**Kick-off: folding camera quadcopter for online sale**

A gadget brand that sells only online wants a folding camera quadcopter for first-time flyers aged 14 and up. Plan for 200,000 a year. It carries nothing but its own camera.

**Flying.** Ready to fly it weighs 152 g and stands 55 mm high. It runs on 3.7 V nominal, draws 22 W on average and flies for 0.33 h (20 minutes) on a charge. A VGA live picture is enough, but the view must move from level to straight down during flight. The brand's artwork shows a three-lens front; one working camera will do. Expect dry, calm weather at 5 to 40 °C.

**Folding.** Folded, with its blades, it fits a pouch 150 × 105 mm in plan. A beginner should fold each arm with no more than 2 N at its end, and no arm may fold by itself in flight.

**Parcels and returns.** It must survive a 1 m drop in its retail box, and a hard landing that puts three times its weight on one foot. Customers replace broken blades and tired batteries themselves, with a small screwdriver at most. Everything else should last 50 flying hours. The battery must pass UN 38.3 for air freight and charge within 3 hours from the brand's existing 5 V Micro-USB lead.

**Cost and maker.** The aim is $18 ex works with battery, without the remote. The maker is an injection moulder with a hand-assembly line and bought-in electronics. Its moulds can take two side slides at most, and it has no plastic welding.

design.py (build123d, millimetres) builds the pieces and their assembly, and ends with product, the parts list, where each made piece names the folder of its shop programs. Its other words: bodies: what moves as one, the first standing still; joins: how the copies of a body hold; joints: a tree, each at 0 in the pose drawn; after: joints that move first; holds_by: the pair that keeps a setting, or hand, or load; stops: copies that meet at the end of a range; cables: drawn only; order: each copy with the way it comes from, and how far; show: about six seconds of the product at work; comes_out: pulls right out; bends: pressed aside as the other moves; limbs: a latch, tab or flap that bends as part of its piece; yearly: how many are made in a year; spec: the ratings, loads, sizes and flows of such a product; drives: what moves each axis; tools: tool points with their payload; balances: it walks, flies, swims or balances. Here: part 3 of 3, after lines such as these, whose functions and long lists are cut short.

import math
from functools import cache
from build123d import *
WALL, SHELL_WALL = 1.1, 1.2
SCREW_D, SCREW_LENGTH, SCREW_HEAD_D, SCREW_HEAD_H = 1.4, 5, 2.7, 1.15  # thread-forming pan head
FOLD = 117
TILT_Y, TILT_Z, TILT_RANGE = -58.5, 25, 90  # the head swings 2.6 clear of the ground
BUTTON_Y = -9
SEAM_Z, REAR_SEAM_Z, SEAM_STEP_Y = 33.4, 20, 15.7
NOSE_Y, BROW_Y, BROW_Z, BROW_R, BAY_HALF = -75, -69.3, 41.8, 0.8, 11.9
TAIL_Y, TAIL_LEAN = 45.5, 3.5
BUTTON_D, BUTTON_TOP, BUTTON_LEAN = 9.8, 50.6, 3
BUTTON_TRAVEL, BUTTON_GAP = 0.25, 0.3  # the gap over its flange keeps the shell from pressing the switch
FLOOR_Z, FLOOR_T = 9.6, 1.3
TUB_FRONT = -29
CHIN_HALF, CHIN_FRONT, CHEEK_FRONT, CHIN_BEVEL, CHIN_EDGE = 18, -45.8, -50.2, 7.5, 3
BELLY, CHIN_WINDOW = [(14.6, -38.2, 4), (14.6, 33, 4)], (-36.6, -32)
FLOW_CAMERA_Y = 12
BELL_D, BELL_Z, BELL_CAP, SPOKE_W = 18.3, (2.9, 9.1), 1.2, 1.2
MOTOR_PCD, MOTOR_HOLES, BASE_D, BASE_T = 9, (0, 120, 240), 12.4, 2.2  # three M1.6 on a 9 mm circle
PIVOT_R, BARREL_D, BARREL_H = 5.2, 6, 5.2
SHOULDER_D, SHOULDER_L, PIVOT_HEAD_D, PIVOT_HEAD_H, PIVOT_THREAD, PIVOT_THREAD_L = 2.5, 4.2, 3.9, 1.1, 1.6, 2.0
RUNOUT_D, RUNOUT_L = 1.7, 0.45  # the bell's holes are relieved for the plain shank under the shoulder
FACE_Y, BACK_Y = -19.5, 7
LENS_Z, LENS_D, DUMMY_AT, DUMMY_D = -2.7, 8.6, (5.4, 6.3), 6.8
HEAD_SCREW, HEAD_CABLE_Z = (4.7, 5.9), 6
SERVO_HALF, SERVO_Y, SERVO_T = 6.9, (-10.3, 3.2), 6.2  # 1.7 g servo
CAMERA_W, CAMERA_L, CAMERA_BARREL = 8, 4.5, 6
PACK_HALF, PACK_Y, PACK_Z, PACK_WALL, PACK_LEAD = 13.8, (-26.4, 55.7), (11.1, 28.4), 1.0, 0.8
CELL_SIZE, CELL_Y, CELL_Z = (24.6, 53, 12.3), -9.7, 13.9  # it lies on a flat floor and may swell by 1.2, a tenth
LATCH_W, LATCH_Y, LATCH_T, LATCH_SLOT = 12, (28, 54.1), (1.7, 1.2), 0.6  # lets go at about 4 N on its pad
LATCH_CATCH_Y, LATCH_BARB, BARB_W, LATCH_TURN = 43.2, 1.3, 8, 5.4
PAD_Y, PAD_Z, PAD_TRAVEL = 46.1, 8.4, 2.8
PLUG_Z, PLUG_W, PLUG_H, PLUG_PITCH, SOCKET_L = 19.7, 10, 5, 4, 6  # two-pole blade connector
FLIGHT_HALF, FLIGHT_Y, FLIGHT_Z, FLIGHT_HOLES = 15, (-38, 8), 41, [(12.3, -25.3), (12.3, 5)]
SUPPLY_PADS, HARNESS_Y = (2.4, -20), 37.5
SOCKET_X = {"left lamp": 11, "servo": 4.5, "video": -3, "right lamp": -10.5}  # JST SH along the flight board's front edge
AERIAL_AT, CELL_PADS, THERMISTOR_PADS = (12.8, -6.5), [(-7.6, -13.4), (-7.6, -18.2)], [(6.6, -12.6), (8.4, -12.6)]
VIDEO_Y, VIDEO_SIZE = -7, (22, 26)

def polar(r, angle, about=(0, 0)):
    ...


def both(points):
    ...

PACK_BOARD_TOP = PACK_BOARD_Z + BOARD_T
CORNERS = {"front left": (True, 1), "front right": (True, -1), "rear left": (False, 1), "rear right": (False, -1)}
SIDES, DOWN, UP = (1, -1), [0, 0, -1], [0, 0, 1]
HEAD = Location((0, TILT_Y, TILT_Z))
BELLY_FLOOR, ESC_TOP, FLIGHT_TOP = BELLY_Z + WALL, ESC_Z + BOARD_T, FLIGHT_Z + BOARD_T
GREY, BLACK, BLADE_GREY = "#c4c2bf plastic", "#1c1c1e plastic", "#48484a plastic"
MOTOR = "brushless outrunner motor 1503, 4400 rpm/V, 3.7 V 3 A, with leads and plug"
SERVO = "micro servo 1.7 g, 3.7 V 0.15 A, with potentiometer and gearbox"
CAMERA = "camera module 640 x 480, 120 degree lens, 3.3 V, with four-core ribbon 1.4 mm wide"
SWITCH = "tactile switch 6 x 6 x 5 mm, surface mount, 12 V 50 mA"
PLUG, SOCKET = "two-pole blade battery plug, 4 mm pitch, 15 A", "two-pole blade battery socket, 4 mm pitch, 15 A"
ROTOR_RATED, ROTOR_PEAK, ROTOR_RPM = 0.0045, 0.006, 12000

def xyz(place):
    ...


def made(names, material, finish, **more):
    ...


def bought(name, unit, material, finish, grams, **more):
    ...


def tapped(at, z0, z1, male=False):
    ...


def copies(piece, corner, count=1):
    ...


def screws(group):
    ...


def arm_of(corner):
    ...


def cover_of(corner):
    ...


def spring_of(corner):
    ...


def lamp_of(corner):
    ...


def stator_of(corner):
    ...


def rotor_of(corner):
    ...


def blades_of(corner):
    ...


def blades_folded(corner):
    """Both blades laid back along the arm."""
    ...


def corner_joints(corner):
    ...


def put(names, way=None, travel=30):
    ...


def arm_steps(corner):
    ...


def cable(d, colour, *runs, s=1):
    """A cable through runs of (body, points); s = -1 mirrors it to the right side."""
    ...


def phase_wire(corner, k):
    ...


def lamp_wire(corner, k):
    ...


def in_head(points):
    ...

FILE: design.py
def supply_cables():
    x, y = SUPPLY_PADS
    way = [(PLUG_PITCH / 2, TUB_FRONT - 4, PLUG_Z + 1.5), (x, TUB_FRONT - 4, 26), (x, TUB_FRONT - 3.5, ESC_TOP), (x, -28, ESC_TOP + 4.6), (x, y - 2.6, ESC_TOP + 4), (x, y, ESC_TOP)]
    tabs = [cable(1.2, colour, ("battery", [(x, CELL_Y, CELL_Z + 10), (x, CELL_Y + 0.8 * (y - CELL_Y), CELL_Z + 8.4), (x, y, PACK_BOARD_TOP)])) for colour, (x, y) in zip(("red", "black"), CELL_PADS)]
    thermistor = [cable(0.4, "white", ("battery", [(x, CELL_Y, CELL_Z + 7), (x, CELL_Y + 0.85 * (y - CELL_Y), CELL_Z + 6.2), (x, y, PACK_BOARD_TOP)])) for x, y in THERMISTOR_PADS]
    return [cable(1.6, "red", ("body", way)), cable(1.6, "black", ("body", way), s=-1), *tabs, *thermistor]


def head_loop(x):
    """The slack for the tilt: up behind the head, over in a loop, and down through the cradle's notch."""
    rise, fall, top = CHIN_FRONT - 2.6, CHIN_FRONT - 0.9, BROW_Z - 0.9
    return [(x, rise, TILT_Z + 9), (x, rise - 1, top - 5), (x, rise - 3.8, top - 2.6), (x, rise - 1.8, top), (x, fall - 0.3, top - 2.4), (x, fall, TILT_Z + 8.4), (x, CHIN_FRONT + 1.4, TILT_Z + 5.4)]


def signal_cables():
    edge, plug_z, chin = FLIGHT_Y[0], FLIGHT_TOP + 1.4, CHIN_FRONT
    video_z, video_front, video_rear = BELLY_FLOOR + 2, VIDEO_Y - VIDEO_SIZE[1] / 2, VIDEO_Y + VIDEO_SIZE[1] / 2
    module, colours = FACE_Y + 2 * WALL + CAMERA_L, ("red", "black", "yellow", "white", "blue", "green", "white", "black")
    to_socket = lambda x: [(x, edge - 3.4, SEAM_Z + 2), (x, edge - 4, FLIGHT_Z), (x, edge - 2, plug_z), (x, edge + 2, plug_z)]
    to_belly = lambda x: [(x, CHIN_WINDOW[0] + 1.4, 18), (x, CHIN_WINDOW[0] + 2, FLOOR_Z + 0.8), (x, CHIN_WINDOW[1] + 0.6, video_z), (x, video_front + 1, video_z)]
    over_servo = in_head([(-1, module, LENS_Z), (-1, module + 1.1, LENS_Z + 1.6), (-1, module + 1.3, HEAD_CABLE_Z - 1.6), (-1, -8, HEAD_CABLE_Z), (-1, BACK_Y - 0.5, HEAD_CABLE_Z)])
    ribbon = cable(0.3, "orange", ("head", over_servo), ("body", [*head_loop(-1), (0, chin + 4.5, TILT_Z + 2), *to_belly(2)]))
    servo = [cable(0.45, ("brown", "red", "yellow")[k], ("head", in_head([(x, -7, SERVO_T / 2), (x, -4.6, HEAD_CABLE_Z - 0.6), (x, BACK_Y - 0.5, HEAD_CABLE_Z)])),
                   ("body", [*head_loop(x), (x + 1.6, chin + 4, TILT_Z + 7.4), *to_socket(SOCKET_X["servo"] + k - 1)])) for k, x in enumerate((0, 0.55, 1.1))]
    video = [cable(0.6, colours[k], ("body", [*to_socket(x)[::-1], (x, edge - 1.4, TILT_Z + 3), *to_belly(x + 0.6)])) for k in range(4) for x in [SOCKET_X["video"] + k - 1.5]]
    harness = [cable(0.6, colour, ("body", [(x, HARNESS_Y, ESC_TOP + 2), (x, HARNESS_Y - 0.6, ESC_TOP + 5.2), (x, HARNESS_Y - 4, FLIGHT_Z - 0.8), (x, FLIGHT_Y[1] + 8, FLIGHT_Z - 1.4), (x, FLIGHT_Y[1] - 2, FLIGHT_Z - 1.4)]))
               for k, colour in enumerate(colours) for x in [k - 3.5]]
    downward = [cable(0.3, "orange", ("body", [(x, FLOW_CAMERA_Y - 3, video_z), (x, video_rear - 1, video_z)])) for x in (-1, 1)]
    aerial = cable(0.6, "grey", ("body", [(*AERIAL_AT, FLIGHT_Z), (AERIAL_AT[0] + 0.6, AERIAL_AT[1] + 2.4, FLIGHT_Z - 2.4), (15.6, 3, FLIGHT_Z - 3), (14.6, 22, FLIGHT_Z - 3.4)]))
    return [ribbon, *servo, *video, *harness, *downward, aerial]


FRONT_CORNERS, REAR_CORNERS = list(CORNERS)[:2], list(CORNERS)[2:]
BLADES_IN = {joint: angle for corner in CORNERS for joint, angle in blades_folded(corner).items()}

product = {
    "name": "Folding camera quadcopter",
    "yearly": 200000,
    "balances": True,
    "pieces": {
        **made(["Lower shell", "Top shell", "Camera cradle", "Belly cover", "Board tray", "Power button", "Battery case", "Battery lid"], "ABS", GREY),
        **made([f"{corner.capitalize()} {piece}" for corner in CORNERS for piece in ("arm", "arm cover")], "ABS", GREY),
        **made(["Left grille", "Right grille", "Camera front", "Camera back", "Camera face"], "ABS", BLACK),
        **made(["Clockwise blade", "Anticlockwise blade"], "PA6-GF30", BLADE_GREY),
        **made(["Blade screw"], "cold-heading steel C10C", "nickel steel", threads=[tapped((0, 0), 0, -PIVOT_THREAD_L, male=True)]),
        **made(["Detent spring"], "stainless spring steel 301", "stainless steel", flexible=True),
        **made(["Lamp lens"], "PC", "#f01010 plastic"),
        **made(["Trunnion"], "acetal (POM)", BLACK),
        **made(["Barometer foam"], "foam", "black foam"),
        **made(["Speed controller board", "Pack board"], "FR4", "green"),
        **made(["Flight board"], "FR4", "blue"),
        **bought("Motor base", MOTOR, "aluminium", "aluminium", 0.7, threads=[tapped(polar(MOTOR_PCD / 2, a), 0, BASE_T) for a in MOTOR_HOLES]),
        **bought("Motor stator", MOTOR, "electrical steel M270-35A", "blackened steel", 1.9),
        **bought("Motor winding", MOTOR, "copper", "copper", 1.4),
        **bought("Motor bearing", MOTOR, "steel", "steel", 0.15),
        **bought("Motor bell", MOTOR, "steel", "nickel steel", 2.0, threads=[tapped(at, BELL_Z[1] - RUNOUT_L, BELL_Z[1] - PIVOT_THREAD_L - 0.2) for at in both([(PIVOT_R, 0)])]),
        **bought("Motor magnets", MOTOR, "steel", "nickel steel", 0.9),
        **bought("Motor shaft", MOTOR, "steel", "steel", 0.22),
        **bought("Motor clip", MOTOR, "steel", "blackened steel", 0.02),
        **bought("Lamp strip", "LED strip 12 x 3 mm, two side-firing red LEDs with resistor, 3.7 V 20 mA", "FR4", "white plastic", 0.06),
        **bought("Camera module", CAMERA, "plastic", BLACK, 0.5),
        **bought("Camera lens", CAMERA, "glass", "#16202c glass", 0.03),
        **bought("Servo case", SERVO, "plastic", BLACK, 1.6),
        **bought("Servo output", SERVO, "plastic", "white plastic", 0.1),
        **bought("Cell", "lithium polymer pouch cell 3.7 V 2000 mAh 10C, with leads and 10k thermistor", "aluminium", "aluminium", 37),
        **bought("Pack socket", SOCKET, "plastic", BLACK, 0.3),
        **bought("Socket contact", SOCKET, "brass", "brass", 0.15),
        **bought("Battery plug", PLUG, "plastic", BLACK, 0.3),
        **bought("Plug blade", PLUG, "brass", "brass", 0.17),
        **bought("Power switch", SWITCH, "plastic", "steel", 0.15),
        **bought("Switch plunger", SWITCH, "plastic", BLACK, 0.02),
        **bought("Video module", "Wi-Fi video module 2.4 GHz with aerial and optical-flow input, 3.7 V 0.33 A", "FR4", "green plastic", 1.8),
        **bought("Downward camera", "optical-flow camera module 6 x 6 mm, 3.3 V, with ribbon", "plastic", BLACK, 0.2),
        "Motor screw": {"bought": "ISO7045 M1.6x3"},
        "Screw": {"bought": f"TAPPING {SCREW_D}x{SCREW_LENGTH}"},
    },
    "bodies": {
        "body": ["Lower shell-1"],
        **{f"{c} arm": [arm_of(c), cover_of(c), *lamp_of(c), *stator_of(c), *copies("Motor screw", c, 3), *screws(c)] for c in CORNERS},
        **{f"{c} bell": rotor_of(c) + copies("Blade screw", c, 2) for c in CORNERS},
        **{f"{c} blade {k}": [name] for c in CORNERS for k, name in enumerate(blades_of(c), 1)},
        "head": ["Camera front-1", "Camera back-1", "Camera face-1", "Camera module-1", "Camera lens-1", "Servo case-1", *screws("head")],
        "battery": ["Battery case-1", "Battery lid-1", "Cell-1", "Pack board-1", "Pack socket-1", "Socket contact-1", "Socket contact-2"],
        "button": ["Power button-1", "Switch plunger-1"],
    },
    "joins": [
        ["Left grille-1", "Top shell-1", "glue"], ["Right grille-1", "Top shell-1", "glue"],
        ["Camera face-1", "Camera front-1", "glue"], ["Camera module-1", "Camera front-1", "glue"], ["Camera lens-1", "Camera module-1", "glue"],
        ["Servo case-1", "Camera front-1", "glue"], ["Trunnion-1", "Servo output-1", "press"], ["Power button-1", "Switch plunger-1", "press"],
        # Double-sided tape
        *[[lamp_of(c)[1], cover_of(c), "glue"] for c in FRONT_CORNERS],
        ["Video module-1", "Belly cover-1", "glue"], ["Downward camera-1", "Belly cover-1", "glue"], ["Barometer foam-1", "Flight board-1", "glue"], ["Cell-1", "Battery case-1", "glue"],
        # A dry locking patch on each thread, which a driver undoes
        *[[name, rotor_of(c)[0], "glue"] for c in CORNERS for name in copies("Blade screw", c, 2)],
        *[[name, stator_of(c)[0], "glue"] for c in CORNERS for name in copies("Motor screw", c, 3)],
        ["Power switch-1", "Flight board-1", "solder"], ["Socket contact-1", "Pack board-1", "solder"], ["Socket contact-2", "Pack board-1", "solder"],
        ["Battery lid-1", "Battery case-1", "snap"],
    ],
    "joints": [
        *(joint for corner in CORNERS for joint in corner_joints(corner)),
        {"name": "camera tilt", "type": "hinge", "on": "body", "moves": "head", "at": xyz(HEAD), "axis": [1, 0, 0], "range": [0, TILT_RANGE]},
        {"name": "battery", "type": "slide", "on": "body", "moves": "battery", "at": [0, TAIL_Y, PLUG_Z], "axis": [0, 1, 0], "range": [0, TAIL_Y - PACK_Y[0] + 2], "comes_out": True,
         "after": {"battery latch": LATCH_TURN}, "holds_by": ["battery latch", "Lower shell-1"]},
        {"name": "button", "type": "slide", "on": "body", "moves": "button", "at": [0, BUTTON_Y, BUTTON_TOP], "axis": DOWN, "range": [0, BUTTON_TRAVEL], "holds_by": ["Switch plunger-1", "Power switch-1"]},
    ],
    "limbs": [
        {"name": "battery latch", "of": "Battery case-1", "box": [[-LATCH_W / 2 - 0.1, LATCH_Y[0], PAD_Z - 1], [LATCH_W / 2 + 0.1, LATCH_Y[1] + 0.1, PACK_Z[0] + LATCH_T[0] + 0.1]],
         "at": [0, LATCH_Y[0], PACK_Z[0] + LATCH_T[0] / 2], "axis": [1, 0, 0], "range": [0, LATCH_TURN]},
    ],
    "bends": [[spring_of(corner), cover_of(corner)] for corner in CORNERS],
    "stops": [{"joint": f"{corner} fold", "at": at, "between": [arm_of(corner), "Top shell-1" if front else "Lower shell-1"]} for corner, (front, _) in CORNERS.items() for at in (0, FOLD)],
    "drives": [
        *({"joint": f"{c} rotor", "by": [stator_of(c)[0], rotor_of(c)[0]], "rated": ROTOR_RATED, "peak": ROTOR_PEAK, "speed": 6 * ROTOR_RPM} for c in CORNERS),
        {"joint": "camera tilt", "by": ["Servo output-1", "Servo case-1"], "rated": 0.005, "peak": 0.012, "speed": 30},
    ],

    "tools": [{"on": "Camera lens-1", "at": xyz(HEAD * Pos(0, FACE_Y, LENS_Z)), "payload_kg": 0}],  # it carries nothing but its camera
    # VPACK, 3.0 to 4.2 V, 6 A mean and 13 A peak: cell, 15 A fuse and protection on the pack board, blade plug, two 20 AWG leads, speed controller board.
    # VBAT, VPACK behind the speed controller's main switch, 12 A: the four bridges; it turns their controllers' regulator on, and a resistor empties it when the switch opens.
    # VSW, VPACK behind a 1 A fuse and the flight board's latch, 0.8 A: video module with both cameras, tilt servo, lamps, 3.0 V regulator; it turns the main switch on.
    # +3V0, 0.1 A on each board: from VSW for controller, inertial sensor, barometer and receiver; from the fused VPACK for the four motor controllers.
    # VUSB, 5 V 0.8 A: the pack's Micro-USB socket feeds its switching charger, which reads the cell's thermistor through two wires and lights a red lamp until the cell is full.
    # Motors: a bridge each on the speed controller board, three 28 AWG wires, 3 A peak; they have no brake and no encoder.
    # Tilt servo and its potentiometer: three-core lead to the flight board. Lamps: two wires each to the flight board's lamp switch.
    # Cameras: a ribbon each to the video module, which has a four-core lead to the flight board. The two boards share an eight-core lead.
    # Stop: a long press on the power button drops the latch; the main switch then opens, and motors and controllers draw nothing.
    # Leads with plugs are drawn to the middle of their sockets, without the plugs
    "cables": [
        *supply_cables(),
        *(phase_wire(corner, k) for corner in CORNERS for k in range(3)),
        *(lamp_wire(corner, k) for corner in FRONT_CORNERS for k in range(2)),
        *signal_cables(),
    ],
    "order": [
        put("Lower shell-1"),
        {"group": "head", "steps": [
            put("Camera front-1"), put(["Camera module-1", "Camera lens-1"], [0, 1, 0]), put(["Servo case-1", "Servo output-1"], [0, 1, 0]), put("Camera back-1", [0, 1, 0]),
            put(screws("head"), [0, 1, 0]), put("Camera face-1", [0, -1, 0]), put("Trunnion-1", [1, 0, 0]), put(screws("servo"), [1, 0, 0]), put("Trunnion-2", [-1, 0, 0])]},
        {"group": "cradle", "steps": [put("Camera cradle-1"), put("@head", UP), put(screws("trunnion"), UP)]},
        put("@cradle", DOWN, 40), put(screws("cradle"), UP),
        {"group": "belly", "steps": [put("Belly cover-1"), put("Video module-1", UP), put("Downward camera-1", UP)]},
        put("@belly", DOWN), put(screws("belly"), DOWN),
        put(["Battery plug-1", "Plug blade-1", "Plug blade-2"], UP), put("Board tray-1", UP), put(screws("tray"), UP),
        put("Speed controller board-1", UP), put(screws("speed controller"), UP),
        put([spring_of(corner) for corner in CORNERS], UP),
        *(step for corner in CORNERS for step in (arm_steps(corner), put(f"@{corner} arm", UP, 45))),
        {"group": "flight board", "steps": [put("Flight board-1", UP), put(["Power switch-1", "Switch plunger-1"], UP), put("Power button-1", UP), put("Barometer foam-1", UP)]},
        put("@flight board", UP), put(screws("flight board"), UP),
        {"group": "top", "steps": [put("Top shell-1"), put(["Left grille-1", "Right grille-1"], [0, -1, 0])]},
        put("@top", UP, 45), put(screws("shell"), DOWN, 40),
        put([name for corner in CORNERS for name in blades_of(corner)], UP), put([name for corner in CORNERS for name in copies("Blade screw", corner, 2)], UP),
        {"group": "pack board", "steps": [put("Pack board-1"), put(["Pack socket-1", "Socket contact-1", "Socket contact-2"], UP)]},
        {"group": "pack", "steps": [put("Battery case-1"), put("@pack board", UP), put("Cell-1", UP), put("Battery lid-1", UP)]},
        put("@pack", [0, 1, 0], 80),
    ],
    "show": [
        {"move": BLADES_IN, "seconds": 0.4},
        {"move": {f"{c} fold": FOLD for c in REAR_CORNERS}, "seconds": 0.5},
        {"move": {f"{c} fold": FOLD for c in FRONT_CORNERS}, "seconds": 0.6},
        {"move": {f"{c} fold": 0 for c in FRONT_CORNERS}, "seconds": 0.6},
        {"move": {f"{c} fold": 0 for c in REAR_CORNERS}, "seconds": 0.5},
        {"move": {**dict.fromkeys(BLADES_IN, 0), "button": BUTTON_TRAVEL}, "seconds": 0.4},
        {"move": {"button": 0}, "light": True, "seconds": 0.2},
        {"move": {**{f"{c} rotor": 1800 for c in CORNERS}, "camera tilt": TILT_RANGE}, "seconds": 2, "steady": True},
        {"move": {**{f"{c} rotor": 3600 for c in CORNERS}, "camera tilt": 0}, "seconds": 2, "steady": True},
    ],
    "spec": {"grams": 152, "size": [None, None, 55], "volts": 3.7, "watts": 22, "run_hours": 0.33},
}
